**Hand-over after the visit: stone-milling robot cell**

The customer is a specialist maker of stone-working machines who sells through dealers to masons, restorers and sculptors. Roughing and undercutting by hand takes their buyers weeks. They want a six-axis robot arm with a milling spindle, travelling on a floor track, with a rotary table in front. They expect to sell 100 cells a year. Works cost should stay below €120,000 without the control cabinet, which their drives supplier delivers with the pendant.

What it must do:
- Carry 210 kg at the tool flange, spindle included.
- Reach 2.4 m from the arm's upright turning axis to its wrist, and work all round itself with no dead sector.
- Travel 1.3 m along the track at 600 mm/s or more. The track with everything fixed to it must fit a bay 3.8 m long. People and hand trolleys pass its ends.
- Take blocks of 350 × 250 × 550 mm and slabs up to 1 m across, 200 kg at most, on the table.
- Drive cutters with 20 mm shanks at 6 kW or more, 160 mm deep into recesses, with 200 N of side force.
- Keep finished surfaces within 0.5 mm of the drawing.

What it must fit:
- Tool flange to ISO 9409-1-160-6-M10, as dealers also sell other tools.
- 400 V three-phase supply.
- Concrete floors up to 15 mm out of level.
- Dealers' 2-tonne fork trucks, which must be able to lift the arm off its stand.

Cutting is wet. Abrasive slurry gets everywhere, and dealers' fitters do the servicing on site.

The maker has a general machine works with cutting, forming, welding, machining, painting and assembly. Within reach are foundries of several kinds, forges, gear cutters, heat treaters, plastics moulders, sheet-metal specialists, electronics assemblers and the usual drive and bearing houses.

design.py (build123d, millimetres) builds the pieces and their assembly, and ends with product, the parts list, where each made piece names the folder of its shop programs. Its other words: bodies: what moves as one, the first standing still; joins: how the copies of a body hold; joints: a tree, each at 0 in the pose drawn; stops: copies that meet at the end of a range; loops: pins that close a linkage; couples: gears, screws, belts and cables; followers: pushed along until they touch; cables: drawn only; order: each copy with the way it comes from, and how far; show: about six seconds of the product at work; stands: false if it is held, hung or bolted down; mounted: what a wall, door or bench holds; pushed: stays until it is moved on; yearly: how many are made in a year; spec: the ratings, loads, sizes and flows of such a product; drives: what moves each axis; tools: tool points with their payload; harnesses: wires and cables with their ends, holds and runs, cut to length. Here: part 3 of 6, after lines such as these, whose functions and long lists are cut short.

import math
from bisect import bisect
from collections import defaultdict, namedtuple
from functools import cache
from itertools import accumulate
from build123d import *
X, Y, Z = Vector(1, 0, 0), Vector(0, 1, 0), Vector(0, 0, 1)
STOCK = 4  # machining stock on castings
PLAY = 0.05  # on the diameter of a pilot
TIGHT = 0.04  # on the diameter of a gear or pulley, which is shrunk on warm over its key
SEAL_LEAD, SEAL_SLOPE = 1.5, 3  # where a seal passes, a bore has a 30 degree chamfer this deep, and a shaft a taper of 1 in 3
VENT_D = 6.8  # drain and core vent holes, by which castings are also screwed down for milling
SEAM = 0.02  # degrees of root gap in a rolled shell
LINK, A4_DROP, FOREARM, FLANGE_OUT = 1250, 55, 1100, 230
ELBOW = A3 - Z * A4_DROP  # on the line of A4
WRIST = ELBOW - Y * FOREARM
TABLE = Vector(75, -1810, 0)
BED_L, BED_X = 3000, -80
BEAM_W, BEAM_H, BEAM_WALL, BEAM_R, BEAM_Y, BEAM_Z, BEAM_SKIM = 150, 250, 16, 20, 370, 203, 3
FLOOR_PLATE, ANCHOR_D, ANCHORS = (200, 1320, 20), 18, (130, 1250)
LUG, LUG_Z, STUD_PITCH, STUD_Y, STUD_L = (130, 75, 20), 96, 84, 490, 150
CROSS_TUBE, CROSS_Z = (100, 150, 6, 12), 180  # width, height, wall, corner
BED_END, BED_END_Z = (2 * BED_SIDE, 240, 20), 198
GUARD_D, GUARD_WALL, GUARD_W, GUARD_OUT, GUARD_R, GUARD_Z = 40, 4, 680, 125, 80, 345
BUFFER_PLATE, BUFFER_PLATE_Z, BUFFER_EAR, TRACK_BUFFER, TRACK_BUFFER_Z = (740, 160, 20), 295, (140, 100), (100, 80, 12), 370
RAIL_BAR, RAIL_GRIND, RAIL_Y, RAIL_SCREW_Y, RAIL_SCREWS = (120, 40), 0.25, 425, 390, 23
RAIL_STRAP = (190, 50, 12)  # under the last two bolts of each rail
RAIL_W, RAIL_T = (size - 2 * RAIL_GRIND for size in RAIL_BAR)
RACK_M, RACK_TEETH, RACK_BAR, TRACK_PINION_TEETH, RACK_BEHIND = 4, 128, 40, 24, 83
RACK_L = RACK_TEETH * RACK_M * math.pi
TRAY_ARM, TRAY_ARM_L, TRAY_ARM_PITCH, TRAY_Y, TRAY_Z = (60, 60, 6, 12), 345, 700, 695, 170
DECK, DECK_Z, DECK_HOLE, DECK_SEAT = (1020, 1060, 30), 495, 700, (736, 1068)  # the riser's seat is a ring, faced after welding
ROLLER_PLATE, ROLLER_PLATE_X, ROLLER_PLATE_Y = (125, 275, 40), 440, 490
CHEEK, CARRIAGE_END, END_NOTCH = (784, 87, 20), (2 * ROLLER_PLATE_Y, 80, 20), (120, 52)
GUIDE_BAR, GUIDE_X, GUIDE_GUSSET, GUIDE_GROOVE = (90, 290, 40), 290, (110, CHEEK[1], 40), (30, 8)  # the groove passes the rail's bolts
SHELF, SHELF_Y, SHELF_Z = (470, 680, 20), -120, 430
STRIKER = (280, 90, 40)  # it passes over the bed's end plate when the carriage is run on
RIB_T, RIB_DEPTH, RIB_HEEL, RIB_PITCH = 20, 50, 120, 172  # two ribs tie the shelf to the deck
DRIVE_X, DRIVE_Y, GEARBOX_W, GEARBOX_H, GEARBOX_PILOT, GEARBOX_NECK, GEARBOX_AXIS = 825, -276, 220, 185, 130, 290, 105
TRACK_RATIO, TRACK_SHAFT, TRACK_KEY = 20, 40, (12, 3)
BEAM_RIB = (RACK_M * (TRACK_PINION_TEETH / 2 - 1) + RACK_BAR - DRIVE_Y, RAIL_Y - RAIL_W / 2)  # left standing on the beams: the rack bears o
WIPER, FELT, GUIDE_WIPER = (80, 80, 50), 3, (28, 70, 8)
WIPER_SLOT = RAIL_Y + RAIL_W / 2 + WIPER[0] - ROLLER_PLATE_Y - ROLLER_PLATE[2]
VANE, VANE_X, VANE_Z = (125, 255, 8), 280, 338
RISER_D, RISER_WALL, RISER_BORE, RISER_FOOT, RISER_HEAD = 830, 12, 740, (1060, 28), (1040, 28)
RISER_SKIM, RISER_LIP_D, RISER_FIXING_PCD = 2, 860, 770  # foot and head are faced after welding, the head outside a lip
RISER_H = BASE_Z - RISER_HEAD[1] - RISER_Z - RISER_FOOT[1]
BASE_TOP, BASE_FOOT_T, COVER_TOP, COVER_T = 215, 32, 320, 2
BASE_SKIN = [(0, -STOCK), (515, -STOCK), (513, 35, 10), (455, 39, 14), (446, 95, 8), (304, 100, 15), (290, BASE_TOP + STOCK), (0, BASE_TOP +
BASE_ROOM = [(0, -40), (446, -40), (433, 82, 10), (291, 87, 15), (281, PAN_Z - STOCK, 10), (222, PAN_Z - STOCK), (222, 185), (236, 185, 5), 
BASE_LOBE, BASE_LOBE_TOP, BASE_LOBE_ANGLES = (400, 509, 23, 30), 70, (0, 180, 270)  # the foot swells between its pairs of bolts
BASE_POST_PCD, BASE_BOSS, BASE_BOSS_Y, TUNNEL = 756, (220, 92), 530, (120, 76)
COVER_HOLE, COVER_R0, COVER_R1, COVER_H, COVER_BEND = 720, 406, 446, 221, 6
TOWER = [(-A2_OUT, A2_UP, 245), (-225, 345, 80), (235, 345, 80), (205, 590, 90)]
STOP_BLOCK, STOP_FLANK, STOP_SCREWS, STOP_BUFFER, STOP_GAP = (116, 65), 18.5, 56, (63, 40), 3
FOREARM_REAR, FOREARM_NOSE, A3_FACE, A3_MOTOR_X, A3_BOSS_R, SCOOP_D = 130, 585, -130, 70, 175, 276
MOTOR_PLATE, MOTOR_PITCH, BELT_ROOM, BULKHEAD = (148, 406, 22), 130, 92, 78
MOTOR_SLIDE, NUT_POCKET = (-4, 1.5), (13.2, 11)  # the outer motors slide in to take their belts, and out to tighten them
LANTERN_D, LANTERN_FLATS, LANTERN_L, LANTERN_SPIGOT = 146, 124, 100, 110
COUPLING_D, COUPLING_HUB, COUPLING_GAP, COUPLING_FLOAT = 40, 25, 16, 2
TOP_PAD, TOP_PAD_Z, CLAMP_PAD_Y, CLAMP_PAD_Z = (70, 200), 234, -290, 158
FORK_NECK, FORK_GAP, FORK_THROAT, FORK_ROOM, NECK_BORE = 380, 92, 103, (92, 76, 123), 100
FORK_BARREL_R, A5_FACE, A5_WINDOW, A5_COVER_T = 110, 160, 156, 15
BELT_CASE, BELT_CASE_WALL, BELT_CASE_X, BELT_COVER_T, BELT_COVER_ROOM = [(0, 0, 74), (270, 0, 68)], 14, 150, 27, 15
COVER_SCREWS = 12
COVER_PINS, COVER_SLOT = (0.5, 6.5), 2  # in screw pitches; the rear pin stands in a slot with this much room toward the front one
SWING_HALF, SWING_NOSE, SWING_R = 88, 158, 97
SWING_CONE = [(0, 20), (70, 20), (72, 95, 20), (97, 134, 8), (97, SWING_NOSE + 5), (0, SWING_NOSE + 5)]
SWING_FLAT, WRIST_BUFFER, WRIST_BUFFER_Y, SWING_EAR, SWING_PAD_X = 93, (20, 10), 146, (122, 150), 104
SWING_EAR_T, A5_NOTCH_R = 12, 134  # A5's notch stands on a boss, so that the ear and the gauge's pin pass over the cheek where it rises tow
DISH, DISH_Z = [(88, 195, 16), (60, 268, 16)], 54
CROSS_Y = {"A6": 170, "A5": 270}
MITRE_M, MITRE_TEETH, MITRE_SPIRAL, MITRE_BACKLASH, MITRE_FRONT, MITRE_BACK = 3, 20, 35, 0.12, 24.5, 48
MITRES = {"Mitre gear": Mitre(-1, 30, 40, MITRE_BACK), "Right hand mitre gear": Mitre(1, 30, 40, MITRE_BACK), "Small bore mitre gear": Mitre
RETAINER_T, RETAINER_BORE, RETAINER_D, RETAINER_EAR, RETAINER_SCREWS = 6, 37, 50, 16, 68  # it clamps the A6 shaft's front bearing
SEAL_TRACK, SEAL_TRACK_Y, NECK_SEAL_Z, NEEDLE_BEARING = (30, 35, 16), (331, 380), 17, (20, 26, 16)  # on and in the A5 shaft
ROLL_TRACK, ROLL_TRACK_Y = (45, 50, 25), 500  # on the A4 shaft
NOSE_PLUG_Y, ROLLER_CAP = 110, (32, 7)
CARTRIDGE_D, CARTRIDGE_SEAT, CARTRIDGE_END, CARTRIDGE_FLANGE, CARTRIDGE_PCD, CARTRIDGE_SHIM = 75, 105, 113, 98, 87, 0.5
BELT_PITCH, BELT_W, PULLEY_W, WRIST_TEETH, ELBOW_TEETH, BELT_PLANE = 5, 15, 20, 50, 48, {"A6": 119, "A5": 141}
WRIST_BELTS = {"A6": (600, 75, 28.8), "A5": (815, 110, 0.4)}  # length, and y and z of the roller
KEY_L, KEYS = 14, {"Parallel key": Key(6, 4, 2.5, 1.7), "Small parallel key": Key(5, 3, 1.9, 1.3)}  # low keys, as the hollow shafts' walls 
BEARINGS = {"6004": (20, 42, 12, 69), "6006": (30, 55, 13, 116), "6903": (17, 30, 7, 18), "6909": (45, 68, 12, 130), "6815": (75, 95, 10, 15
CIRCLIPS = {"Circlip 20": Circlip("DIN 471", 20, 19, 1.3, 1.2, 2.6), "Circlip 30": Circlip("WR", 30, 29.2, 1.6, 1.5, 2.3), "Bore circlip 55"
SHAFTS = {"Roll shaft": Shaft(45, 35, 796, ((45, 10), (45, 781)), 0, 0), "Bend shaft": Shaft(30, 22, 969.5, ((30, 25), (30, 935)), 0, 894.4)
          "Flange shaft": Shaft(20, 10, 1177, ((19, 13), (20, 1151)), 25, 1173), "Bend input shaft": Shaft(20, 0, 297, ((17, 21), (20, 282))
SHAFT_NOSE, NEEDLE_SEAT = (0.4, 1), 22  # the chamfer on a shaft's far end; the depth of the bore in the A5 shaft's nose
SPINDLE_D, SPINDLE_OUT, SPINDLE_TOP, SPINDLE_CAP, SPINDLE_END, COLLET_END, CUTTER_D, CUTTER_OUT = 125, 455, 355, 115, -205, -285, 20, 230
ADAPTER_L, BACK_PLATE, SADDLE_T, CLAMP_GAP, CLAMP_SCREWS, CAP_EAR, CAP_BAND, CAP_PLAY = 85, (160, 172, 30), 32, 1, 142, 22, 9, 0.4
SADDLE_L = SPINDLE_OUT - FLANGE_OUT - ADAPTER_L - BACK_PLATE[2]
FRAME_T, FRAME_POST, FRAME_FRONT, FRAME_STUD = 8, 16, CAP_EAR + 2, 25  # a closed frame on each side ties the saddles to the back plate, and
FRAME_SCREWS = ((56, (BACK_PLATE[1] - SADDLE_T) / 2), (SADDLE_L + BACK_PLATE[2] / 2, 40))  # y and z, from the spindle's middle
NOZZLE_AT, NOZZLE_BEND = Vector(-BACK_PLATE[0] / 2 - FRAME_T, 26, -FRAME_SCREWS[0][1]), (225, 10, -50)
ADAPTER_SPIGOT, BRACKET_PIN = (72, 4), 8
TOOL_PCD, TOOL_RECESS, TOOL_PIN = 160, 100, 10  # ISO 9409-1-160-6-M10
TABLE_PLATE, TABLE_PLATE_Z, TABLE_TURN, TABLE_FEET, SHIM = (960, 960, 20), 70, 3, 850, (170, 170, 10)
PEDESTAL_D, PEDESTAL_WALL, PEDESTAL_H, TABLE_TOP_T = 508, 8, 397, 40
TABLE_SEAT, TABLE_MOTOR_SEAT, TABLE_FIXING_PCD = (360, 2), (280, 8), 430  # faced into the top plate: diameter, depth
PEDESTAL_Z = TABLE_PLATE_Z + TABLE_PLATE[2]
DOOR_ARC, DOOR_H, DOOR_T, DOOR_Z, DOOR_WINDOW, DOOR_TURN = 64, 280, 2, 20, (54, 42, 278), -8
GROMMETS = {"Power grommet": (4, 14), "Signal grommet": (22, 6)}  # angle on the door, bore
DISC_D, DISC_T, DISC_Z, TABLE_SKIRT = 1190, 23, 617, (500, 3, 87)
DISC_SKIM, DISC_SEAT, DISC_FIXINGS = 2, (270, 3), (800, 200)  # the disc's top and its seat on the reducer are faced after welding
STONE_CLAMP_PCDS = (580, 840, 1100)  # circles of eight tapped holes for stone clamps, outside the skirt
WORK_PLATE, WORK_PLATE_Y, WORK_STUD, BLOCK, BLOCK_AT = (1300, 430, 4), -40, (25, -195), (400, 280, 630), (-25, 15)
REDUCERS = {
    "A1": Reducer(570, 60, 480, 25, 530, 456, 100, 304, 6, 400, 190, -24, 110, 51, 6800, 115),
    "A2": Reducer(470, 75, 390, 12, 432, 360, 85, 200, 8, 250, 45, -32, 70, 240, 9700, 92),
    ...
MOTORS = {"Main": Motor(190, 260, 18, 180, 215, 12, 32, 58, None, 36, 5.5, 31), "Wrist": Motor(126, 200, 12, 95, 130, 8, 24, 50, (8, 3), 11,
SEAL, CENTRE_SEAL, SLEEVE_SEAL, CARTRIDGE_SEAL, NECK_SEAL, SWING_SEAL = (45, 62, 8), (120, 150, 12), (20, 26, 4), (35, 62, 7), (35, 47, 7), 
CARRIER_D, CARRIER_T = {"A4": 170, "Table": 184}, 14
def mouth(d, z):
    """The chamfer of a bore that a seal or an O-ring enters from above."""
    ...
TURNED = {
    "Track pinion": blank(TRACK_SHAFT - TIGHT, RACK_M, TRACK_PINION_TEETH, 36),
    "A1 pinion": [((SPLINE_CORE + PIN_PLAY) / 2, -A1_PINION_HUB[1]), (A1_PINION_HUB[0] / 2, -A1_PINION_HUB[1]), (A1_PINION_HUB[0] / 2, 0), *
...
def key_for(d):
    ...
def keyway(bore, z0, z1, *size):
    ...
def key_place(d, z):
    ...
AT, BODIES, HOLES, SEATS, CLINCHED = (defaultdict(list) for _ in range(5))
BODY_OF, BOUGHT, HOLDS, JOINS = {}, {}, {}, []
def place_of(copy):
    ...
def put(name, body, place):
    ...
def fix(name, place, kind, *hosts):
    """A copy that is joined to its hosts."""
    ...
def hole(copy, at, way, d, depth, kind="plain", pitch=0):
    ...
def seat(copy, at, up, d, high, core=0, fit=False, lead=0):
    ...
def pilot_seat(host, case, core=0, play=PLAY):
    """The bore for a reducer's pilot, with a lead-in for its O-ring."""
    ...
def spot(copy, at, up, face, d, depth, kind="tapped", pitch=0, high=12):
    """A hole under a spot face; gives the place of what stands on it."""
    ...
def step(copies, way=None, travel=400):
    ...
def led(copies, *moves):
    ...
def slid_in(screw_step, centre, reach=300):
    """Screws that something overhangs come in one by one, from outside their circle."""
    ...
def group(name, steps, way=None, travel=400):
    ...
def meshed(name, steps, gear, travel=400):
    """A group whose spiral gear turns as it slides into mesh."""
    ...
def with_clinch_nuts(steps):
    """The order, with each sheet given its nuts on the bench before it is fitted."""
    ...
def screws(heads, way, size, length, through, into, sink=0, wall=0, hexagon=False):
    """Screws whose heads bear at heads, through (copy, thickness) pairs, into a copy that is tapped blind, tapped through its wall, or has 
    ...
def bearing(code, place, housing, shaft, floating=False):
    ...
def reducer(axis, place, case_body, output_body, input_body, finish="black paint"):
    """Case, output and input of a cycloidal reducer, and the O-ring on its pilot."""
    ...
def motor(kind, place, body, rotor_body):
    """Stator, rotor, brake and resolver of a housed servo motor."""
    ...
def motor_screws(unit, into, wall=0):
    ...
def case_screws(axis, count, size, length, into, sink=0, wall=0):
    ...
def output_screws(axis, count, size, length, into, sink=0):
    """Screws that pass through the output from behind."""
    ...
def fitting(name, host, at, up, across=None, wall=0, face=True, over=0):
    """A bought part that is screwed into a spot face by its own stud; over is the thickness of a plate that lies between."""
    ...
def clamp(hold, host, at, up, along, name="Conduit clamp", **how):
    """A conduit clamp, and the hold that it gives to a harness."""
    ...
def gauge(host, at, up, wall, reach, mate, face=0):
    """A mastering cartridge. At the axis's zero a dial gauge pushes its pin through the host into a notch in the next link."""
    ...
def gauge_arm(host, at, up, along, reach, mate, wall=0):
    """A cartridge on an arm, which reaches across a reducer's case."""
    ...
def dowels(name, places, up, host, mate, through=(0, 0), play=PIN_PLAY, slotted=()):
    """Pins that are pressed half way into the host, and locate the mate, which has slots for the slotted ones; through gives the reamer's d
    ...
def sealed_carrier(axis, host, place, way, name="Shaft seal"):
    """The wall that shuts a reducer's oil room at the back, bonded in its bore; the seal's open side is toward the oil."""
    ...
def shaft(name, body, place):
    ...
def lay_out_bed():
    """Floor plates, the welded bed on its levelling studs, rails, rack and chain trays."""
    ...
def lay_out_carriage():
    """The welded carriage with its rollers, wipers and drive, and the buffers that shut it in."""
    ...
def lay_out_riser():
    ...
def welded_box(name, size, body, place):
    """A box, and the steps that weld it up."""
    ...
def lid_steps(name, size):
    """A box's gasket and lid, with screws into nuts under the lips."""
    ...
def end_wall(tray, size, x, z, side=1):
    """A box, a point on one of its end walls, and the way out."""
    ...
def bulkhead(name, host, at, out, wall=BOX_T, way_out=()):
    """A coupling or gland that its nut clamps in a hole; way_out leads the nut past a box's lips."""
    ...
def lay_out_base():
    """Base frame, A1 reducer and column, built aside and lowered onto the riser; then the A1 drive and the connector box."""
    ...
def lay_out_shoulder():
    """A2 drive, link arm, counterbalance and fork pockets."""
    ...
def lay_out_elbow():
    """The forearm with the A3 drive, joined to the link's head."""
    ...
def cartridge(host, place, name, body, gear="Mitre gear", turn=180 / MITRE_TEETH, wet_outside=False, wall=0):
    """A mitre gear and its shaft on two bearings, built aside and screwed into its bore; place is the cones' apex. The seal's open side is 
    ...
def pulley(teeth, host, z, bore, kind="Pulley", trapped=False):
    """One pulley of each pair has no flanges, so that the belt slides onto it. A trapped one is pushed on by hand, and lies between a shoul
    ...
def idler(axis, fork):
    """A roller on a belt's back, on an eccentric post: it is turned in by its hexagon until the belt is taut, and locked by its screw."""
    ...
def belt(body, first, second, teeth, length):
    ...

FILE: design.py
def flange_shaft_front(fork, inner):
    """A6's long shaft is located here: its bearing lies between the gear and a circlip, and a retainer clamps it into the fork's throat."""
    apex, width, clip = WRIST + Y * CROSS_Y["A6"], BEARINGS["6004"][2], CIRCLIPS["Circlip 20"]
    back = apex - Y * MITRES["Small bore mitre gear"].back
    front = back - Y * width
    seat(fork, front, Y, BEARINGS["6004"][1], width - 1, fit=True)
    seat(fork, front - Y * 5.5, Y, 34, 5.5)
    retainer, heads = put("Bearing retainer", "fork", on(back, Y)), corners(on(WRIST + Y * FORK_THROAT, Y), RETAINER_SCREWS, 0)
    for head in heads:
        hole(fork, head, Y, VENT_D, FORK_ROOM[2] - FORK_THROAT)
        hole(fork, head, Y, SUNK_HEAD[6], SUNK_HEAD[6] / 2, "countersink")
        hole(retainer, Vector(head.X, back.Y, head.Z), Y, 6, RETAINER_T, "tapped through")
    aside = [step(inner[0]), step(fix("Shaft plug", place_of(inner[0]) * Pos(0, 0, SHAFTS["Flange shaft"].length - 10), "press", inner[0]), -Y), step(inner[2], -X),
             step(fix("Small bore mitre gear", on(apex, -Y, -X), "press", inner[0]), -Y), step(retainer, -Y), step(bearing("6004", on(front, Y), fork, inner[0]), -Y),
             step(fix("Circlip 20", on(front - Y * clip.t, Y), "snap", inner[0]), -Y, 20)]
    return [*group("flange shaft", aside, Y), step([put("Sunk screw M6x30", "fork", on(head, -Y)) for head in heads], -Y, 35)]


def bend_shaft_front(fork, bend):
    """A5's long shaft is located here, in a bonded steel sleeve. Two rings on it are the tracks of the seals that keep A4's oil in.
    The needle bearing in its nose steadies A6's shaft, which then whirls only above 4000 rpm."""
    neck = WRIST + Y * (CROSS_Y["A5"] + MITRE_BACK)
    nose = point(place_of(bend[0]), 0, 0, SHAFTS["Bend shaft"].length)
    seat(fork, neck, Y, NECK_BORE, (WRIST - neck).Y + FORK_NECK, NECK_BORE - 2 * STOCK, True)
    sleeve, wheel = fix("Neck sleeve", on(neck, Y), "glue", fork), fix("Right hand mitre gear", on(WRIST + Y * CROSS_Y["A5"], Y, -X), "press", bend[0])
    tracks = [fix("Seal track", on(WRIST + Y * y, Y), "press", bend[0]) for y in SEAL_TRACK_Y]
    dressed = [step(bend[0]), step(tracks[1], -Y), step(fix("Circlip 30", place_of(tracks[0]) * Pos(0, 0, SEAL_TRACK[2]), "snap", bend[0]), -Y, 100), step(tracks[0], -Y),
               step(fix("Needle bearing", on(nose + Y * (SLEEVE_SEAL[2] + 1), Y), "press", bend[0]), -Y), step(fix("Sleeve seal", on(nose + Y * (SLEEVE_SEAL[2] + 1), -Y), "press", bend[0]), -Y)]
    aside = [step(sleeve), step(bearing("6006", on(neck, Y), sleeve, bend[0]), -Y), step(fix("Bore circlip 55", on(neck, -Y), "snap", sleeve), -Y, 20),
             step(fix("Neck seal", on(neck + Y * NECK_SEAL_Z, Y), "press", sleeve), Y), *group("dressed bend shaft", dressed, Y),
             led(bend[2], -X * 6, -Y * 100), step(wheel, -Y)]
    return meshed("bend shaft", aside, wheel, 1100)


def swing_plugs(swing):
    """A filler and a drain for the room of A5's reducer and the gears, and the same for A6's reducer in the nose."""
    (r0, y0, _), (r1, y1, _) = SWING_CONE[2:4]
    lean = (r1 - r0) / (y1 - y0)
    return [fitting("Oil plug", swing, WRIST + at, way.normalized(), wall=wall, face=False) for up in (Z, -Z)
            for at, way, wall in ((up * SWING_R, up, 24), (up * (r0 + lean * (NOSE_PLUG_Y - y0)) - Y * NOSE_PLUG_Y, up + Y * lean, 37))]


def cover_rim(pitches):
    """A place on the belt cover's rim, so many screw pitches from its front."""
    rim = hull(BELT_CASE, BELT_CASE_WALL / 2)
    return Pos(rim.position_at((rim.param_at_point((BELT_CASE_WALL / 2 - BELT_CASE[0][2], 0, 0)) + pitches / COVER_SCREWS) % 1))


def lay_out_wrist():
    """The in-line wrist with its three long shafts, which slides into the forearm as one unit."""
    fork, swing = put("Wrist fork", "fork", Pos(WRIST)), put("Swing body", "swing", Pos(WRIST))
    rear = ELBOW + Y * FOREARM_REAR
    roll = shaft("Roll shaft", "roll shaft", on(rear - Y * 24, -Y, -X))
    bend = shaft("Bend shaft", "bend shaft", on(rear + Y * 13, -Y, -X))
    inner = shaft("Flange shaft", "flange shaft", on(rear + Y * (MOTOR_PLATE[2] + LANTERN_L - MOTORS["Wrist"].shaft_l - COUPLING_GAP), -Y, -X))
    seat(fork, WRIST + Y * FORK_NECK, Y, 196, STOCK, 80)
    vents = [spot(fork, WRIST + Vector(-CARTRIDGE_SEAT - STOCK, y, z), -X, 0, VENT_D, CARTRIDGE_SEAT + STOCK - FORK_GAP, "plain") for y, z in ((62, -26), (62, 2), (-39, -39), (-39, 39))]
    plugs = [fix("Vent plug", vent * Pos(0, 0, -14), "press", fork) for vent in vents]
    dish = WRIST + (Vector(DISH[0][:2]) + Vector(DISH[1][:2])) / 2  # the mitre gears run in fluid grease, which goes in and out at the plugs in the dishes
    aside = [step(fork), step(plugs, -X), *(fitting("Oil plug", fork, dish + up * DISH_Z, up, wall=DISH_Z - 25, face=False) for up in (Z, -Z)),
             *flange_shaft_front(fork, inner),
             *cartridge(fork, on(WRIST + Y * CROSS_Y["A6"], -X, Y), "Hollow cross shaft", "A6 cross shaft"),
             step(fix("Shaft cap", place_of("Hollow cross shaft-1") * Pos(0, 0, BELT_PLANE["A6"] + PULLEY_W - 7), "press", "Hollow cross shaft-1"), -X),
             *cartridge(fork, on(WRIST + Y * CROSS_Y["A5"], -X, Y), "Long cross shaft", "A5 cross shaft"),
             *bend_shaft_front(fork, bend)]

    unit, nose = REDUCERS["A6"], WRIST - Y * SWING_NOSE
    seat(swing, nose, -Y, 204, STOCK, 100)
    for side, core in ((1, 44), (-1, 76)):
        seat(swing, WRIST + X * side * SWING_HALF, X * side, 156, STOCK, core)
    (_, seal_d, seal_w), (_, support_d, support_w, _) = SWING_SEAL, BEARINGS["6815"]
    behind_seal = WRIST - X * (SWING_HALF - seal_w - 1)
    seat(swing, WRIST + X * (SWING_HALF - 6), X, REDUCERS["A5"].spigot_d + PLAY, 6, 52, True)
    seat(swing, behind_seal - X, -X, seal_d, seal_w, 84, True, seal_w)
    seat(swing, behind_seal + X * support_w, -X, support_d, support_w + 1, 84, True)
    nose_steps = cartridge(swing, on(WRIST, -Y, -X), "Flange input shaft", "A6 input", "Right hand mitre gear", 0, True)
    flange_unit = reducer("A6", on(nose, -Y, -X), "swing", "flange", "A6 input")
    pilot_seat(swing, flange_unit[0], 110)
    JOINS.append(["Flange input shaft-1", flange_unit[2], "press"])
    centre_steps = cartridge(fork, on(WRIST, -X, Y), "Hollow cross shaft", "A6 sleeve", wall=CARTRIDGE_SEAT - CARTRIDGE_SHIM - FORK_GAP)
    centre_steps[0]["steps"].append(step(fix("Sleeve seal", on(WRIST - X * TURNED["Hollow cross shaft"][-1][1], X), "press", "Hollow cross shaft-2"), X))
    support = bearing("6815", on(behind_seal, X), swing, "Bearing cartridge-4")
    aside += [*group("swing body", [step(swing), step(support, -X), step(fix("Swing seal", on(WRIST - X * SWING_HALF, X), "press", swing), -X), *nose_steps, *swing_plugs(swing),
                                    *(fitting("Wrist buffer", swing, WRIST + Vector(x, -WRIST_BUFFER_Y, 0) + up * SWING_FLAT, up) for x in (-11, 11) for up in (Z, -Z))], -Y), *centre_steps,
              gauge(swing, WRIST + Vector(SWING_EAR[0], -SWING_EAR[1], 0), -Y, SWING_EAR_T, SWING_EAR[1] - A5_NOTCH_R, fork, 2)]

    unit = REDUCERS["A5"]
    seat(fork, WRIST + X * A5_FACE, X, 244, STOCK, 176)
    seat(fork, WRIST + X * (A5_FACE - unit.case_l + STOCK), X, unit.case_d + PLAY, unit.case_l - STOCK, unit.case_d - 2 * STOCK, True)
    seat(fork, WRIST + X * (A5_FACE - unit.case_l), X, unit.case_d + PLAY, STOCK, A5_WINDOW - 4, True)
    bend_unit = reducer("A5", on(WRIST + X * A5_FACE, -X, Y), "fork", "swing", "A5 input")
    through = shaft("Bend input shaft", "A5 input", on(WRIST - X * (BELT_CASE_X + BELT_COVER_ROOM + BEARINGS["6903"][2]), X, Y))
    JOINS.append([through[0], bend_unit[2], "press"])
    cap = put("A5 cover", "fork", on(WRIST + X * A5_FACE, X))
    aside += [*group("A5 reducer", [step(through[0]), step(through[2], Y), step(bend_unit, X)], X), output_screws("A5", 8, 10, 80, swing, sink=11), step(cap, X),
              screws(circle(place_of(cap), unit.case_pcd, 16, 8), -X, 8, 70, [(cap, 8), (bend_unit[0], unit.case_l)], fork, sink=A5_COVER_T - 8, wall=A5_FACE - unit.case_l - FORK_GAP)]
    short = [pulley(WRIST_TEETH, f"Hollow cross shaft-{k}", BELT_PLANE["A6"], 30, kind) for k, kind in ((1, "Pulley"), (2, "Plain pulley"))]
    long = [pulley(WRIST_TEETH, "Long cross shaft-1", BELT_PLANE["A5"], 30, "Plain pulley"), pulley(WRIST_TEETH, through[0], SHAFTS["Bend input shaft"].step - PULLEY_W, BEARINGS["6903"][0], trapped=True)]
    cover = put("Belt cover", "fork", on(WRIST - X * BELT_CASE_X, -X, Y))
    seat(cover, place_of(through[0]).position, X, BEARINGS["6903"][1], BEARINGS["6903"][2], fit=True)
    seat(cover, place_of(through[0]).position - X, X, 26, 1)
    heads, pins = [point(place_of(cover) * cover_rim(k), 0, 0, 10) for k in range(COVER_SCREWS)], [(place_of(cover) * cover_rim(k)).position for k in COVER_PINS]
    aside += [step(short, -X), belt("fork", *short[::-1], WRIST_TEETH, WRIST_BELTS["A6"][0]), *idler("A6", fork)]
    # A5's belt stays slack until the dowelled cover carries its shaft's outer bearing; the roller is then set and locked through a hole in the cover
    roller, lock = idler("A5", fork)
    hatch = place_of("A5 tension roller-1") * Pos(0, 0, BELT_CASE_X + BELT_COVER_T - CARTRIDGE_SEAT)
    seat(cover, point(hatch, 0, 0, 0.5), X, ROLLER_CAP[0], BELT_COVER_T - BELT_COVER_ROOM + 0.5, fit=True)
    aside += [step(through[1], Y, 20), step(long, -X), belt("fork", *long[::-1], WRIST_TEETH, WRIST_BELTS["A5"][0]), roller,
              dowels("Cover pin", pins, -X, fork, cover, slotted=pins[1:]),
              *group("belt cover", [step(cover), step(bearing("6903", place_of(through[0]), cover, through[0], floating=True), X)], -X), screws(heads, X, 5, 20, [(cover, 10)], fork, sink=BELT_COVER_T - 10),
              lock, step(fix("Roller cap", hatch * Pos(0, 0, -ROLLER_CAP[1]), "press", cover), -X),
              step(flange_unit, -Y), case_screws("A6", 12, 8, 50, swing, sink=9)]
    flange, pad = put("Tool flange", "flange", on(nose - Y * REDUCERS["A6"].out_z, -Y)), WRIST + Vector(-SWING_PAD_X, -139, 0)
    seat(swing, pad, -X, 42, 2)
    aside += [step(flange, -Y), screws(circle(place_of(flange), REDUCERS["A6"].out_pcd, 12, 13), Y, 8, 25, [(flange, 13)], flange_unit[1], sink=9),
              *gauge_arm(swing, pad, -X, -Y, 16, flange)]

    unit = REDUCERS["A4"]
    housing = put("Wrist housing", "forearm", on(ELBOW - Y * FOREARM_NOSE, -Y, polar(1, 150, X, Z)))
    place = on(WRIST + Y * (FORK_NECK + unit.out_z), -Y, -X)
    roll_unit = reducer("A4", place, "forearm", "fork", "roll shaft", ORANGE)
    JOINS.append([roll[0], roll_unit[2], "press"])
    seal = fix("Neck seal", place * Pos(0, 0, unit.in_to - SEAL_LEAD - NECK_SEAL[2]), "press", roll_unit[2])  # it shuts the gap between the shafts of A4 and A5
    angles = [15 * (k + 0.5) for k in range(24)]
    sides, ends = [a for a in angles if abs(a % 180 - 90) > 45], [a for a in angles if abs(a % 180 - 90) < 45]
    up, flat = heading(place_of(housing), X), unit.case_d / 2 - 1.5
    plugs = [fitting("Oil plug", housing, point(place_of(housing), side * flat, 0, 22), up * side, wall=34) for side in (1, -1)]
    seat(housing, point(place_of(housing), flat, 0, 56), up, 32, 1.5)
    aside += [*group("A4 reducer", [step(housing), *plugs, step(roll_unit, -Y), step(seal, -Y), case_screws("A4", sides, 10, 70, housing)], Y, 1100), output_screws("A4", 10, 10, 90, fork),
              *group("roll shaft", [step(roll[0]), step(fix("Roll seal track", on(WRIST + Y * ROLL_TRACK_Y, Y), "press", roll[0]), -Y), step(roll[2], -X)], Y, 1100),
              *sealed_carrier("A4", housing, place_of(housing) * Pos(0, 0, -8), Y, "Roll seal"),
              *gauge_arm(housing, point(place_of(housing), flat, 0, 56), up, -Y, 35, fork)]
    order = [*group("wrist", aside, -Y, 900), *slid_in(screws(circle(place, unit.case_pcd, ends, unit.case_l), Y, 10, 140, [(roll_unit[0], unit.case_l), (housing, 70)], "Forearm-1"), WRIST)]
    return order + lay_out_wrist_drives(roll, bend, inner)

def lay_out_wrist_drives(roll, bend, inner):
    """Three motors behind the elbow. The belts are seen and guided through the plate's middle opening, which the lantern shuts last."""
    size, rear, thickness = MOTORS["Wrist"], ELBOW + Y * FOREARM_REAR, MOTOR_PLATE[2]
    plate, face = put("Motor plate", "forearm", on(rear, Y)), rear + Y * thickness
    wheels = [pulley(ELBOW_TEETH, roll[0], 0, 45), pulley(ELBOW_TEETH, bend[0], 15, 30)]
    seat(plate, rear, Y, LANTERN_SPIGOT, thickness, fit=True)
    belts, nuts, motors = [], [], []
    for side, body, kind, wheel in zip((1, -1), ("A4 rotor", "A5 rotor"), ("Hub pulley", "Plain pulley"), wheels):
        place = on(face + Z * side * MOTOR_PITCH, -Y, -X)  # a motor is levered outward from the lantern until its belt is taut, and clamped there
        drive = motor("Wrist", place, "forearm", body)
        driver = pulley(ELBOW_TEETH, drive[1], (face - place_of(wheel).position).Y, size.shaft, kind)
        belts.append(belt("forearm", wheel, driver, ELBOW_TEETH, 2 * MOTOR_PITCH + ELBOW_TEETH * BELT_PITCH))
        motors += group(body, [step(drive), step(driver, -Y)], Y)
        for head in circle(place, size.pcd, 4, -size.flange):
            hole(drive[0], head, -Y, CLEARANCE[size.screw], size.flange)
            nuts.append(put("Nut M8", "forearm", on(head - Y * (size.flange + thickness - NUT_POCKET[1]), -Y, Z)))
            motors.append(step(put("Screw M8x30", "forearm", on(head, Y)), Y, 35))
    lantern = put("Motor lantern", "forearm", on(face, Y))
    # Both rear bearings float in the lantern, as the inner shaft's end does in the coupling
    floating = [[put(f"Bearing {code} outer ring", "forearm", on(at, Y)), fix(f"Bearing {code} inner ring", on(at, Y), "press", journal)] for code, at, journal in (("6006", rear, bend[0]), ("6004", face - Y * 6, inner[0]))]
    drive = motor("Wrist", on(face + Y * LANTERN_L, -Y, -X), "forearm", "flange shaft")
    middle = place_of(drive[1]) * Pos(0, 0, size.shaft_l + COUPLING_GAP / 2)
    hubs = [fix("Coupling hub 19", middle, "press", inner[0]), fix("Coupling hub 24", middle * Rot(180, 0, 0), "press", drive[1])]
    return [step(bearing("6909", on(ELBOW + Y * BULKHEAD, -Y), "Forearm-1", roll[0]), Y),
            led(roll[1], -X * 10, Y * 200), step(wheels[0], Y), belts[0], led(bend[1], -X * 10, Y * 200), step(wheels[1], Y), belts[1],
            *group("motor plate", [step(plate), step(nuts, -Y)], Y),
            screws(corners(place_of(plate), 120, 130, 13) + corners(place_of(plate), 120, 316, 13), -Y, 8, 30, [(plate, 13)], "Forearm-1", sink=9), *motors,
            step(floating[0], Y), step(lantern, Y), step(floating[1], Y),
            led(inner[1], -X * 10, Y * 200), step(hubs[0], Y), step(fix("Coupling spider", middle, "press", *hubs), Y), *group("A6 motor", [step(drive), step(hubs[1], -Y)], Y),
            screws(circle(place_of(drive[0]), size.pcd, 4, -size.flange), -Y, size.screw, 130, [(drive[0], size.flange), (lantern, LANTERN_L)], plate, wall=thickness)]


def spindle_frame(axis, side, back):
    """A side frame with its sunk screws; on the hose's side the clamp's stud takes the place of one."""
    out, heads = X * side, []
    frame = put("Spindle frame", "flange", on(axis + out * (BACK_PLATE[0] / 2), out, Y))
    for up, saddle in ((-1, "Spindle saddle-1"), (1, "Spindle saddle-2")):
        for (y, z), host in zip(FRAME_SCREWS, (saddle, back)):
            head = axis + out * (BACK_PLATE[0] / 2 + FRAME_T) + Vector(0, y, up * z)
            hole(frame, head, -out, CLEARANCE[8], FRAME_T)
            hole(frame, head, -out, SUNK_HEAD[8], SUNK_HEAD[8] / 2, "countersink")
            hole(host, head - out * FRAME_T, -out, 8, FRAME_STUD - FRAME_T + 2 * PITCH[8], "tapped")
            if (side, host) != (-1, "Spindle saddle-1"):
                heads.append(put("Sunk screw M8x25", "flange", on(head, out)))
    return [step(frame, out), step(heads, out, 30)]


def lay_out_spindle():
    """Spindle and bracket on the flange."""
    face = on(WRIST - Y * FLANGE_OUT, -Y)
    adapter, back = put("Spindle adapter", "flange", face), put("Spindle back plate", "flange", face * Pos(0, 0, ADAPTER_L))
    seat(back, point(place_of(back), 0, 0, ADAPTER_SPIGOT[1] + 1), Y, ADAPTER_SPIGOT[0], ADAPTER_SPIGOT[1] + 1, fit=True)
    order = [dowels("Tool pin", circle(face, TOOL_PCD, [90]), -Y, "Tool flange-1", adapter, (23, 21)), step(adapter, -Y),
             dowels("Bracket pin", circle(place_of(back), 110, [0]), -Y, adapter, back), screws(circle(face, TOOL_PCD, 6, 20, first=0), Y, 10, 40, [(adapter, 20)], "Tool flange-1", wall=22)]
    axis, aside, caps = WRIST - Y * SPINDLE_OUT, [step(back)], []
    unit = [put("Spindle " + part, body, Pos(axis)) for part, body in (("body", "flange"), ("cap", "flange"), ("rotor", "spindle"))]
    for z in (-BACK_PLATE[1] / 2, BACK_PLATE[1] / 2 - SADDLE_T):
        saddle, cap = put("Spindle saddle", "flange", Pos(axis + Z * z)), fix("Spindle clamp", Pos(axis + Z * z), "clamp", unit[0])
        middle = Pos(axis + Z * (z + SADDLE_T / 2))
        aside += [dowels("Bracket pin", corners(middle * Pos(0, SADDLE_L, 0), 70, 0), -Y, back, saddle), step(saddle, -Y),
                  screws(corners(middle * Pos(0, SADDLE_L + 19, 0), 120, 0), -Y, 10, 40, [(back, 19)], saddle, sink=BACK_PLATE[2] - 19)]
        caps += [step(cap, -Y), screws(corners(middle * Pos(0, -CAP_EAR, 0), CLAMP_SCREWS, 0), Y, 8, 50, [(cap, CAP_EAR - CLAMP_GAP), (None, 2 * CLAMP_GAP)], saddle, sink=14)]
    for side in (-1, 1):
        aside += spindle_frame(axis, side, back)
    chuck = [put(name, "spindle", Pos(axis + Z * COLLET_END)) for name in ("Collet", "Collet nut", "Cutter")]
    JOINS.append([chuck[2], chuck[0], "clamp"])
    return order + [*group("spindle bracket", aside, -Y), screws(circle(place_of(back), 100, 4, 17), Y, 12, 40, [(back, 17)], adapter, sink=BACK_PLATE[2] - 17), step(unit, -Y), *caps,
                    *(step(copy, -Z, 80) for copy in chuck), fitting("Mist nozzle", "Spindle frame-1", axis + NOZZLE_AT, -X, -Z, wall=FRAME_T),
                    clamp("spindle", "Spindle saddle-1", axis + Vector(NOZZLE_AT.X, FRAME_SCREWS[0][0], NOZZLE_AT.Z), -X, -Y, "Hose clamp", face=False, over=FRAME_T)]


def lay_out_services():
    """The spindle hose's retractor on the forearm: two brackets welded to a tray, and the box in which the hose is anchored."""
    floor, web = TOP_PAD_Z + BRACKET_H, on(ELBOW + X * BRACKET_WEB_X, X, Y)
    brackets = [put(name, "forearm", on(ELBOW + Vector(side * 28, BRACKET_Y, TOP_PAD_Z), Z, X * side)) for name, side in (("Box bracket", -1), ("Coupling bracket", 1))]
    box, weld = welded_box("Service", SERVICE_BOX, "forearm", Pos(ELBOW + Vector(0, SERVICE_BOX_Y, floor)))
    tray = fix("Hose tray", Pos(ELBOW + Vector(0, BIGHT_Y, floor)), "weld", *brackets)
    anchor = fix("Gland plate", on(ELBOW + Vector(0, HOSE_GLAND_AT.Y, HOSE_GLAND_AT.Z), -Y), "weld", "Service box side-1", "Service box side-2")
    order = group("hose carrier", [step(tray), *(step(bracket, -Z) for bracket in brackets)], Z)
    order += [screws(corners(Pos(ELBOW + X * side * 20), 0, 2 * SERVICE_BOX_Y, TOP_PAD_Z + BRACKET_T), -Z, 8, 20, [(bracket, BRACKET_T)], "Forearm-1") for side, bracket in zip((-1, 1), brackets)]
    (thickness, foot, _), guide = HOSE_STAND, ELBOW + HOSE_GUIDE_AT
    stand = put("Hose stand", "forearm", on((guide.X, guide.Y + 2 * thickness + foot / 2, ELBOW.Z + TOP_PAD_Z + BRACKET_T), Z, -Y))
    order += [step(stand, Z), screws(corners(place_of(stand) * Pos(-50, 9, 0), 50, 0, thickness), -Z, 8, 16, [(stand, thickness)], brackets[1], wall=BRACKET_T),
              *(s for at in WEB_UNIONS for s in bulkhead("Water coupling", brackets[1], point(web, *at), X, BRACKET_T)), *bulkhead("Round coupling", brackets[1], point(web, *WEB_COUPLING), X, BRACKET_T),
              *(clamp(hold, brackets[1], point(web, *at), X, Y, "Stem clamp", wall=BRACKET_T, face=False) for hold, at in BRACKET_CLAMPS.items()),
              fitting("Spring reel", tray, ELBOW + Vector(0, REEL_Y, floor + BOX_T), Z, wall=BOX_T),
              *group("service box", [*weld, step(anchor, Y), *bulkhead("Hose guide", *end_wall(box, SERVICE_BOX, HOSE_GUIDE_AT.X, HOSE_GUIDE_AT.Z - floor, -1))], Z)]
    order += [screws(corners(place_of(box) * Pos(side * 90, -40, 0), 0, 260, BOX_T), -Z, 6, 10, [(box, BOX_T)], bracket, wall=BRACKET_T) for side, bracket in zip((-1, 1), brackets)]
    return order + [*bulkhead("Hose guide", stand, guide, -Y, thickness), *bulkhead("Hose guide", box, ELBOW + Vector(*FLOOR_BUSH_AT, floor + BOX_T), Z),
                    *bulkhead("Hose gland", anchor, ELBOW + HOSE_GLAND_AT, Y, GLAND_PLATE[2])]


def lay_out_table():
    """The welded pedestal on its feet, the drive, the disc and the work."""
    unit, top_z = REDUCERS["Table"], PEDESTAL_Z + PEDESTAL_H
    plate = put("Table foot plate", "bed", Pos(TABLE + Z * TABLE_PLATE_Z) * Rot(0, 0, TABLE_TURN))
    shell = fix("Table pedestal", Pos(TABLE + Z * PEDESTAL_Z) * Rot(0, 0, DOOR_TURN), "weld", plate)
    top = fix("Table top plate", Pos(TABLE + Z * top_z), "weld", shell)
    shims, feet, nuts = [], [], []
    for at in corners(Pos(TABLE) * Rot(0, 0, TABLE_TURN), TABLE_FEET, TABLE_FEET):
        hole(plate, at + Z * PEDESTAL_Z, -Z, 16, TABLE_PLATE[2], "tapped through")
        for x in (-20, 20):
            hole(plate, at + point(Rot(0, 0, TABLE_TURN), x, -32, PEDESTAL_Z), -Z, CLEARANCE[12], TABLE_PLATE[2])
        shims.append(put("Foot shim", "bed", Pos(at)))
        feet.append(fix("Levelling foot", Pos(at + Z * SHIM[2]), "rests", shims[-1]))
        nuts.append(put("Nut M16", "bed", Pos(at + Z * (TABLE_PLATE_Z - HEXAGON[16][2]))))
    place = Pos(TABLE + Z * (top_z + TABLE_TOP_T - TABLE_SEAT[1])) * Rot(0, 0, 90)
    web = TABLE_TOP_T - TABLE_SEAT[1] - TABLE_MOTOR_SEAT[1]
    under, floor = point(place, 0, 0, -web), web - unit.pilot_l - 1
    gear_unit, drive = reducer("Table", place, "bed", "table", "table rotor"), motor("Main", place * Pos(0, 0, -web), "bed", "table rotor")
    for at in circle(place_of(top), TABLE_FIXING_PCD, 6, TABLE_TOP_T):
        hole(top, at, -Z, VENT_D, TABLE_TOP_T)
    seat(top, place.position, Z, *TABLE_SEAT, 170)
    seat(top, under, -Z, *TABLE_MOTOR_SEAT, 170)
    pilot_seat(top, gear_unit[0], 170)
    seat(top, under + Z * (floor - CARRIER_T), Z, CARRIER_D["Table"], CARRIER_T, 170, True)
    seat(top, under - Z, Z, MOTORS["Main"].spigot + PLAY, floor - CARRIER_T + 1, 170, True)
    filler = point(place, 45, 0, unit.out_z + unit.spigot_l)
    hole(gear_unit[1], filler, -Z, 10, unit.out_z + unit.spigot_l + unit.pilot_l)
    disc = put("Table disc", "table", Pos(TABLE + Z * DISC_Z))
    hub = DISC_T - DISC_SEAT[1]
    seat(disc, TABLE + Z * (DISC_Z + DISC_SEAT[1]), -Z, *DISC_SEAT, unit.spigot_d - 10)
    seat(disc, TABLE + Z * (DISC_Z + DISC_T + 0.5), -Z, unit.spigot_d + PLAY, hub + 0.5, unit.spigot_d - 10, True)
    for at in corners(place_of(disc), *DISC_FIXINGS, DISC_T - 6):
        spot(disc, at, Z, COUNTERBORE[12], VENT_D, DISC_T - 6, "plain", high=6)
    for pcd in STONE_CLAMP_PCDS:
        for at in circle(place_of(disc), pcd, 8, DISC_T, first=0):
            hole(disc, at, -Z, 16, DISC_T, "tapped through")
    skirt = fix("Table skirt", Pos(TABLE + Z * (DISC_Z - TABLE_SKIRT[2])), "weld", disc)
    aside = [step(shell), step(top, Z), step(plate, -Z), *sealed_carrier("Table", top, Pos(under + Z * (floor - CARRIER_T)), Z),
             step(gear_unit, Z), case_screws("Table", 12, 12, 80, top, sink=14, wall=TABLE_TOP_T - TABLE_SEAT[1]), fitting("Oil plug", gear_unit[1], filler, Z, face=False),
             fitting("Oil plug", top, under + X * 124, -Z, wall=floor, face=False), step(drive, -Z, 600), motor_screws(drive, top, wall=floor)]
    for k, (foot, nut) in enumerate(zip(feet, nuts), 1):
        aside += group(f"table foot {k}", [step(foot), step(nut, Z)], -Z)
    order = [step(shims, Z, 50), *group("pedestal", aside, Z), *group("disc", [step(disc), step(skirt, -Z)], Z),
             led(screws(circle(place_of(disc), unit.out_pcd, 10, DISC_T - 13), -Z, 12, 25, [(disc, hub - 13)], gear_unit[1], sink=13)["put"], Z * 60, X * DISC_D)]
    order += gauge_arm(shell, TABLE + Vector(0, PEDESTAL_D / 2, top_z - 22), Y, Z, 16, skirt, PEDESTAL_WALL)
    door = put("Table door", "bed", place_of(shell) * Pos(0, 0, DOOR_Z))
    order.append(step(door, X))
    for angle in (2.5 - DOOR_ARC / 2, DOOR_ARC / 2 - 2.5):
        heads = [point(place_of(door), polar(PEDESTAL_D / 2 + DOOR_T, angle) + Z * z) for z in (30, DOOR_H / 2, DOOR_H - 30)]
        order.append(screws(heads, -polar(1, angle + DOOR_TURN), 5, 10, [(door, DOOR_T)], shell, wall=PEDESTAL_WALL))
    for name, (angle, _) in GROMMETS.items():
        place = place_of(door) * on(polar(PEDESTAL_D / 2 + DOOR_T, angle) + Z * 48, polar(1, angle))
        HOLDS[name] = {"by": name + "-1", "at": tuple(point(place, 0, 0, -1)), "along": tuple(heading(place))}
        hole(door, place.position, -heading(place), 20, DOOR_T)
        order.append(step(fix(name, place, "snap", door), heading(place), 30))
    sheet = put("Work plate", "table", Pos(TABLE + Vector(0, WORK_PLATE_Y, DISC_Z + DISC_T)))
    at = point(place_of(sheet), *WORK_STUD, WORK_PLATE[2])
    hole(sheet, at, -Z, CLEARANCE[16], WORK_PLATE[2])
    hole(disc, at - Z * WORK_PLATE[2], -Z, 16, DISC_T, "tapped through")
    order += [step(sheet, Z), step(put("Work stud", "table", Pos(at + Z * 46)), Z, 30), step(put("Nut M16", "table", Pos(at)), Z, 60)]
    for angle in (-15, 13, 195):
        place = on(TABLE + polar(DISC_D / 2 - 22, angle) + Z * DISC_Z, Z, polar(1, angle))
        order.append(step([put("G clamp frame", "table", place), put("G clamp screw", "table", place)], polar(1, angle), 150))
    return order + [step(fix("Foam block", place_of(sheet) * Pos(*BLOCK_AT, WORK_PLATE[2]), "rests", sheet), Z, 100)]  # in work, double-sided tape under the block takes the cutting force


ORANGE = "#f07a28 paint"
ORDER = with_clinch_nuts([*lay_out_bed(), *lay_out_carriage(), *lay_out_riser(), *lay_out_base(), *lay_out_shoulder(), *lay_out_elbow(), *lay_out_wrist(), *lay_out_spindle(), *lay_out_services(), *lay_out_table(),
                          *lid_steps("Connector", CONNECTOR_BOX), *lid_steps("Service", SERVICE_BOX)])


# ======== Made pieces

def tap_drill(bore):
    """Diameter and full depth of the hole under a thread."""
    return math.ceil((bore.d - bore.pitch) * 10 - 1e-6) / 10, bore.depth + 2 * bore.pitch


def machine(name):
    """Cuts a piece's seats and holes out of the part that is being built."""
    for s in dict.fromkeys(SEATS[name]):
        add(rod(s.d, 0, s.high + 0.5, on(s.at, s.up)), mode=Mode.SUBTRACT)
        if s.lead:
            rim, throat = mouth(s.d, s.lead)
            add(revolved([(0, throat[1]), throat, rim, (0, s.lead + 0.5)], on(s.at, s.up)), mode=Mode.SUBTRACT)
    spot_faces, bores = [], []
    for bore in HOLES[name]:
        place, r = on(bore.at, bore.along), bore.d / 2
        if bore.kind in ("tapped", "reamed") and name in MADE:
            core, deep = tap_drill(bore) if bore.pitch else (bore.d - 0.5, bore.depth + 0.05)
            bores.append(revolved([(0, -0.5), (r, -0.5), (r, bore.depth), (core / 2, bore.depth), (core / 2, deep), (0, deep + 0.3 * core)], place))
        elif bore.kind == "notch":
            bores.append(revolved([(0, -2), (r, -2), (r, bore.depth), (0, bore.depth + 0.3 * bore.d)], place))
        elif bore.kind == "countersink":
            spot_faces.append(revolved([(0, -0.5), (r + 0.5, -0.5), (0, r)], place))
        elif bore.kind == "flat":
            spot_faces.append(rod(bore.d, -0.5, bore.depth, place))
        else:
            bores.append(rod(bore.d, -0.5, bore.depth + 1, place))
    for tools in (spot_faces, bores):
        if tools:
            add(tools, mode=Mode.SUBTRACT)


def plate(name, size, corner=0, opening=0, opening_at=(0, 0)):
    with BuildPart() as part:
        with BuildSketch():
            RectangleRounded(*size[:2], corner) if corner else Rectangle(*size[:2])
            if opening:
                with Locations(opening_at):
                    Circle(opening / 2, mode=Mode.SUBTRACT)
        extrude(amount=size[2])
        machine(name)
    return part.part


def round_plate(name, d, thickness, opening=0):
    with BuildPart() as part:
        with BuildSketch():
            Circle(d / 2)
            if opening:
                Circle(opening / 2, mode=Mode.SUBTRACT)
        extrude(amount=thickness)
        machine(name)
    return part.part


def box_tube(name, size, length):
    w, h, wall, corner = size
    with BuildPart() as part:
        with BuildSketch():
            RectangleRounded(w, h, corner)
            RectangleRounded(w - 2 * wall, h - 2 * wall, corner - wall, mode=Mode.SUBTRACT)
        extrude(amount=length / 2, both=True)
        machine(name)
    return part.part


def beam_seats(side):
    """From where to where across a beam its top is milled, on both sides of the rib."""
    left, right = sorted(side * (y - BEAM_Y) for y in BEAM_RIB)
    return (BEAM_R / 3 - BEAM_W / 2, left), (right, BEAM_W / 2 - BEAM_R / 3)


def milled_beam(name, side):
    with BuildPart() as part:
        add(box_tube(name, (BEAM_W, BEAM_H, BEAM_WALL, BEAM_R), BED_L))
        add([slab(*across, BEAM_H / 2 - BEAM_SKIM, BEAM_H, -BED_L, BED_L) for across in beam_seats(side)], mode=Mode.SUBTRACT)
    return part.part


def rolled(name, d, wall, height, arc, window=None):
    """A rolled plate, symmetric about +x; a window is (arc, from, to)."""
    with BuildPart() as part:
        with BuildSketch(Plane.XZ.rotated((0, 0, -arc / 2))):
            with Locations((d / 2, 0)):
                Rectangle(wall, height, align=(Align.MAX, Align.MIN))
        revolve(axis=Axis.Z, revolution_arc=arc)
        if window:
            with BuildSketch(Plane.XZ.rotated((0, 0, -window[0] / 2))):
                with Locations((d / 2, window[1])):
                    Rectangle(4 * wall, window[2] - window[1], align=(Align.CENTER, Align.MIN))
            revolve(axis=Axis.Z, revolution_arc=window[0], mode=Mode.SUBTRACT)
        machine(name)
    return part.part


def folded(name):
    fold = FOLDED[name]
    with BuildPart() as part:
        Box(fold.w, fold.l, fold.t, align=(Align.CENTER, Align.CENTER, Align.MIN))
        for _, angle, _, outline, bend_width, root, start in legs(fold):
            edge = Face(Wire.make_polygon([(0, y * bend_width / 2, z * fold.t) for y, z in ((-1, 0), (1, 0), (1, 1), (-1, 1))]))
            add(root * Solid.revolve(edge, abs(angle), Axis((0, 0, 2 * fold.t), -Y) if angle > 0 else Axis((0, 0, -fold.t), Y)))
            add(start * prism(outline, 0, fold.t))
        machine(name)
    return part.part


def key_seats(seats):
    return [key_place(d, z) * prism(hull([(x * (KEY_L - key.w) / 2, 0, key.w / 2) for x in (-1, 1)]), 0, key.h) for d, z in seats for key in [KEYS[key_for(d)]]]


def turned(name):
    with BuildPart() as part:
        with BuildSketch(Plane.XZ):
            Polygon(*chamfered(TURNED[name]), align=None)
        revolve(axis=Axis.Z)
        if name in CROSS_KEYS:
            add(key_seats(CROSS_KEYS[name]), mode=Mode.SUBTRACT)
        machine(name)
    return part.part


def shaft_end(name):
    """The stepped end of a long shaft, and the taper that leads a seal's lip up from it."""
    size = SHAFTS[name]
    r = (size.keys[0][0] - size.play) / 2
    return [(r, 0), (r, size.step), (size.d / 2, size.step + SEAL_SLOPE * (size.d / 2 - r))] if size.step else [(r, 0)]


def ground_shaft(name):
    size = SHAFTS[name]
    with BuildPart() as part:
        with BuildSketch(Plane.XZ):
            Polygon((size.bore / 2, 0), *shaft_end(name), (size.d / 2, size.length - SHAFT_NOSE[1]), (size.d / 2 - SHAFT_NOSE[0], size.length), (size.bore / 2, size.length), align=None)
        revolve(axis=Axis.Z)
        if size.groove:
            clip = CIRCLIPS[f"Circlip {size.d}"]
            add(ring(clip.groove, size.d + 1, size.groove, size.groove + clip.groove_w), mode=Mode.SUBTRACT)
        add(key_seats(size.keys), mode=Mode.SUBTRACT)
    return part.part


def spur_gear(name, module, teeth, broached=None):
    heights = [z for _, z in TURNED[name]]
    with BuildPart() as part:
        add(turned(name))
        add(prism(spur_outline(module, teeth), min(heights) - 1, max(heights) + 1), mode=Mode.INTERSECT)
        if broached:
            add(broached, mode=Mode.SUBTRACT)
    return part.part


def casting(name, skin, rooms, flats=()):
    """A casting: its skin, less what the cores keep free, less what is milled and drilled."""
    with BuildPart() as part:
        add(skin)
        for room in (*rooms, *flats):
            add(room, mode=Mode.SUBTRACT)
        machine(name)
    return part.part


# ---- Track

def make_floor_plate():
    return plate("Floor plate", FLOOR_PLATE, corner=8)


def make_front_beam():
    return milled_beam("Front beam", -1)


def make_rear_beam():
    return milled_beam("Rear beam", 1)


def make_cross_member():
    return box_tube("Cross member", CROSS_TUBE, 2 * BEAM_Y - BEAM_W)


def make_bed_end_plate():
    return plate("Bed end plate", BED_END, corner=15)


def make_end_guard():
    with BuildPart() as part:
        with BuildLine():
            FilletPolyline((0, -GUARD_W / 2), (GUARD_OUT, -GUARD_W / 2), (GUARD_OUT, GUARD_W / 2), (0, GUARD_W / 2), radius=GUARD_R)
        with BuildSketch(Plane.YZ):
            with Locations((-GUARD_W / 2, 0)):
                Circle(GUARD_D / 2)
                Circle(GUARD_D / 2 - GUARD_WALL, mode=Mode.SUBTRACT)
        sweep()
    return part.part


def make_levelling_lug():
    return plate("Levelling lug", LUG)


def make_rail():
    with BuildPart() as part:
        Box(RAIL_W, RAIL_T, BED_L)
        machine("Rail")
    return part.part


def make_rail_strap():
    return plate("Rail strap", RAIL_STRAP, corner=4)


def make_rack():
    """The pitch line is y = 0, and each end lies in the middle of a gap."""
    pitch, slope = RACK_M * math.pi, math.tan(math.radians(20))
    half = [(pitch / 4 + y * slope, y) for y in (-1.25 * RACK_M, RACK_M + 1)]
    with BuildPart() as part:
        with BuildSketch():
            with Locations((RACK_L / 2, RACK_M)):
                Rectangle(RACK_L - 0.4, RACK_BAR, align=(Align.CENTER, Align.MAX))
            with Locations(*[(k * pitch, 0) for k in range(RACK_TEETH + 1)]):
                Polygon(*half, *[(-x, y) for x, y in half[::-1]], align=None, mode=Mode.SUBTRACT)
        extrude(amount=RACK_BAR)
        machine("Rack")
    return part.part


def make_tray_arm():
    return box_tube("Tray arm", TRAY_ARM, TRAY_ARM_L)


def make_chain_tray():
    return folded("Chain tray")


def make_chain_bracket():
    return folded("Chain bracket")


def make_buffer_plate():
    with BuildPart() as part:
        with BuildSketch() as sketch:
            Rectangle(*BUFFER_PLATE[:2])
            with Locations((0, TRACK_BUFFER_Z - BUFFER_PLATE_Z)):
                Rectangle(*BUFFER_EAR)
            fillet(sketch.vertices(), 15)
        extrude(amount=BUFFER_PLATE[2])
        machine("Buffer plate")
    return part.part


def make_carriage_deck():
    with BuildPart() as part:
        add(plate("Carriage deck", DECK, opening=DECK_HOLE))
        add(ring(*DECK_SEAT, DECK[2] - RISER_SKIM, DECK[2]), mode=Mode.SUBTRACT)
    return part.part


def make_carriage_cheek():
    return plate("Carriage cheek", CHEEK)


def make_carriage_end():
    with BuildPart() as part:
        with BuildSketch():
            Rectangle(*CARRIAGE_END[:2])
            with Locations((DRIVE_Y, -CARRIAGE_END[1] / 2)):
                RectangleRounded(END_NOTCH[0], 2 * END_NOTCH[1], 10, mode=Mode.SUBTRACT)
        extrude(amount=CARRIAGE_END[2])
    return part.part


def make_roller_plate():
    return plate("Roller plate", ROLLER_PLATE)


def make_guide_bar():
    with BuildPart() as part:
        add(plate("Guide bar", GUIDE_BAR))
        with Locations((0, RAIL_SCREW_Y - RAIL_Y, 0)):
            Box(GUIDE_BAR[0], GUIDE_GROOVE[0], 2 * GUIDE_GROOVE[1], mode=Mode.SUBTRACT)
    return part.part


def make_guide_gusset():
    return plate("Guide gusset", GUIDE_GUSSET)


def make_drive_shelf():
    return plate("Drive shelf", SHELF)


def make_shelf_rib():
    """It lies under the shelf, and hooks round the carriage's end up to the deck."""
    deck, behind, gap = DECK_Z - SHELF_Z, -CARRIAGE_END[2], 2
    under = deck - CARRIAGE_END[1]
    with BuildPart() as part:
        with BuildSketch():
            Polygon((SHELF[0] - 10, 0), (gap, 0), (gap, under), (behind - gap, under), (behind - gap, deck), (behind - RIB_HEEL, deck), (behind - RIB_HEEL / 2, -RIB_DEPTH),
                    (DRIVE_X - DECK[0] / 2, -RIB_DEPTH), (SHELF[0] - 10, -15), align=None)
        extrude(amount=RIB_T)
    return part.part


def make_guide_wiper():
    return plate("Guide wiper", GUIDE_WIPER)


def make_striker():
    return plate("Striker", STRIKER)


def make_datum_vane():
    return plate("Datum vane", VANE, corner=6)


def make_rail_wiper():
    with BuildPart() as part:
        with BuildSketch():
            RectangleRounded(*WIPER[:2], 6)
            with Locations((-WIPER[0] / 2, 0)):
                RectangleRounded(2 * (WIPER_SLOT + FELT), RAIL_T + 2 * FELT, 9, mode=Mode.SUBTRACT)
        extrude(amount=WIPER[2])
        machine("Rail wiper")
    return part.part


def make_track_pinion():
    return spur_gear("Track pinion", RACK_M, TRACK_PINION_TEETH, keyway(TRACK_SHAFT - TIGHT, 0, RACK_BAR, TRACK_KEY[0], TRACK_KEY[1] + 0.3))


def make_riser_foot_flange():
    return round_plate("Riser foot flange", *RISER_FOOT, RISER_BORE)


def make_riser_head_flange():
    d, thickness = RISER_HEAD
    with BuildPart() as part:
        add(round_plate("Riser head flange", d, thickness + RISER_SKIM, RISER_BORE))
        add(ring(RISER_LIP_D, d + 2, thickness, thickness + RISER_SKIM), mode=Mode.SUBTRACT)
    return part.part


def make_riser_half_shell():
    return rolled("Riser half shell", RISER_D, RISER_WALL, RISER_H, 180 - SEAM)


# ---- Base and column

@cache
def base_skin():
    w, h = BASE_BOSS
    with BuildPart() as part:
        add(revolved(BASE_SKIN))
        with BuildSketch(Plane.XY.offset(-STOCK)):  # boss for the connector box
            with Locations((0, BASE_BOSS_Y + 5)):
                Rectangle(w + 6, 130, align=(Align.CENTER, Align.MAX))
        extrude(amount=h + STOCK, taper=1.5)
        with BuildSketch(Plane.XY.offset(BASE_FOOT_T - 4)):
            add([Rot(0, 0, angle) * Face(sector(*BASE_LOBE)) for angle in BASE_LOBE_ANGLES])
        extrude(amount=BASE_LOBE_TOP - BASE_FOOT_T + 4, taper=22)
        fillet(part.edges().filter_by_position(Axis.Z, BASE_LOBE_TOP - 0.1, BASE_LOBE_TOP + 0.1).group_by(lambda edge: (edge @ 0.5).length)[0], 8)
        with Locations((0, 0, 90)):  # posts for the cover
            with PolarLocations(BASE_POST_PCD / 2, 4, 45):
                Cone(22, 14, COVER_TOP - COVER_T + STOCK - 90, align=(Align.CENTER, Align.CENTER, Align.MIN))
    return part.part


@cache
def base_rooms():
    with BuildPart() as room:
        add(revolved(BASE_ROOM))
        add(Pos(0, 0, TUNNEL[1] / 2 - 15) * prism(rounded(TUNNEL[1] + 30, TUNNEL[0], 12), 400, BASE_BOSS_Y + 40, Plane.ZX))
        add(rod(40, 71, 100, Pos(0, 370, 0)), mode=Mode.SUBTRACT)  # boss for the harness clamp
    return [room.part]


def make_base_frame():
    return casting("Base frame", base_skin(), base_rooms(), [slab(-150, 150, BASE_BOSS_Y, BASE_BOSS_Y + 20, -10, 100)])


def make_base_cover():
    """A spun cone with an inward flange; z runs down from the flange's underside."""
    lean = math.atan2(COVER_R1 - COVER_R0, COVER_H)
    corner = COVER_R0 + COVER_T * (1 / math.cos(lean) - math.tan(lean))
    with BuildPart() as part:
        add(revolved([(COVER_HOLE / 2, -COVER_T), (corner, -COVER_T, COVER_BEND + COVER_T), (COVER_R1 + COVER_T * math.cos(lean), COVER_H - COVER_T * math.sin(lean)),
                      (COVER_R1, COVER_H), (COVER_R0, 0, COVER_BEND), (COVER_HOLE / 2, 0)]))
        machine("Base cover")
    return part.part

def tower(rows, floor):
    with BuildPart() as part:
        add(Solid.make_loft([Plane.YZ.offset(x) * hull(TOWER, inset) for x, inset in rows]))
        split(bisect_by=Plane.XY.offset(floor))
    return part.part


def stop_pad(size, x0, x1):
    """The cast metal under a stop block, about its axis."""
    radius, angle, _ = size
    return prism(Rot(0, 0, angle) * Pos(radius - 12, 0) * rounded(STOP_BLOCK[1] + 32, STOP_BLOCK[0] + 32, 14), x0, x1, Plane.YZ)
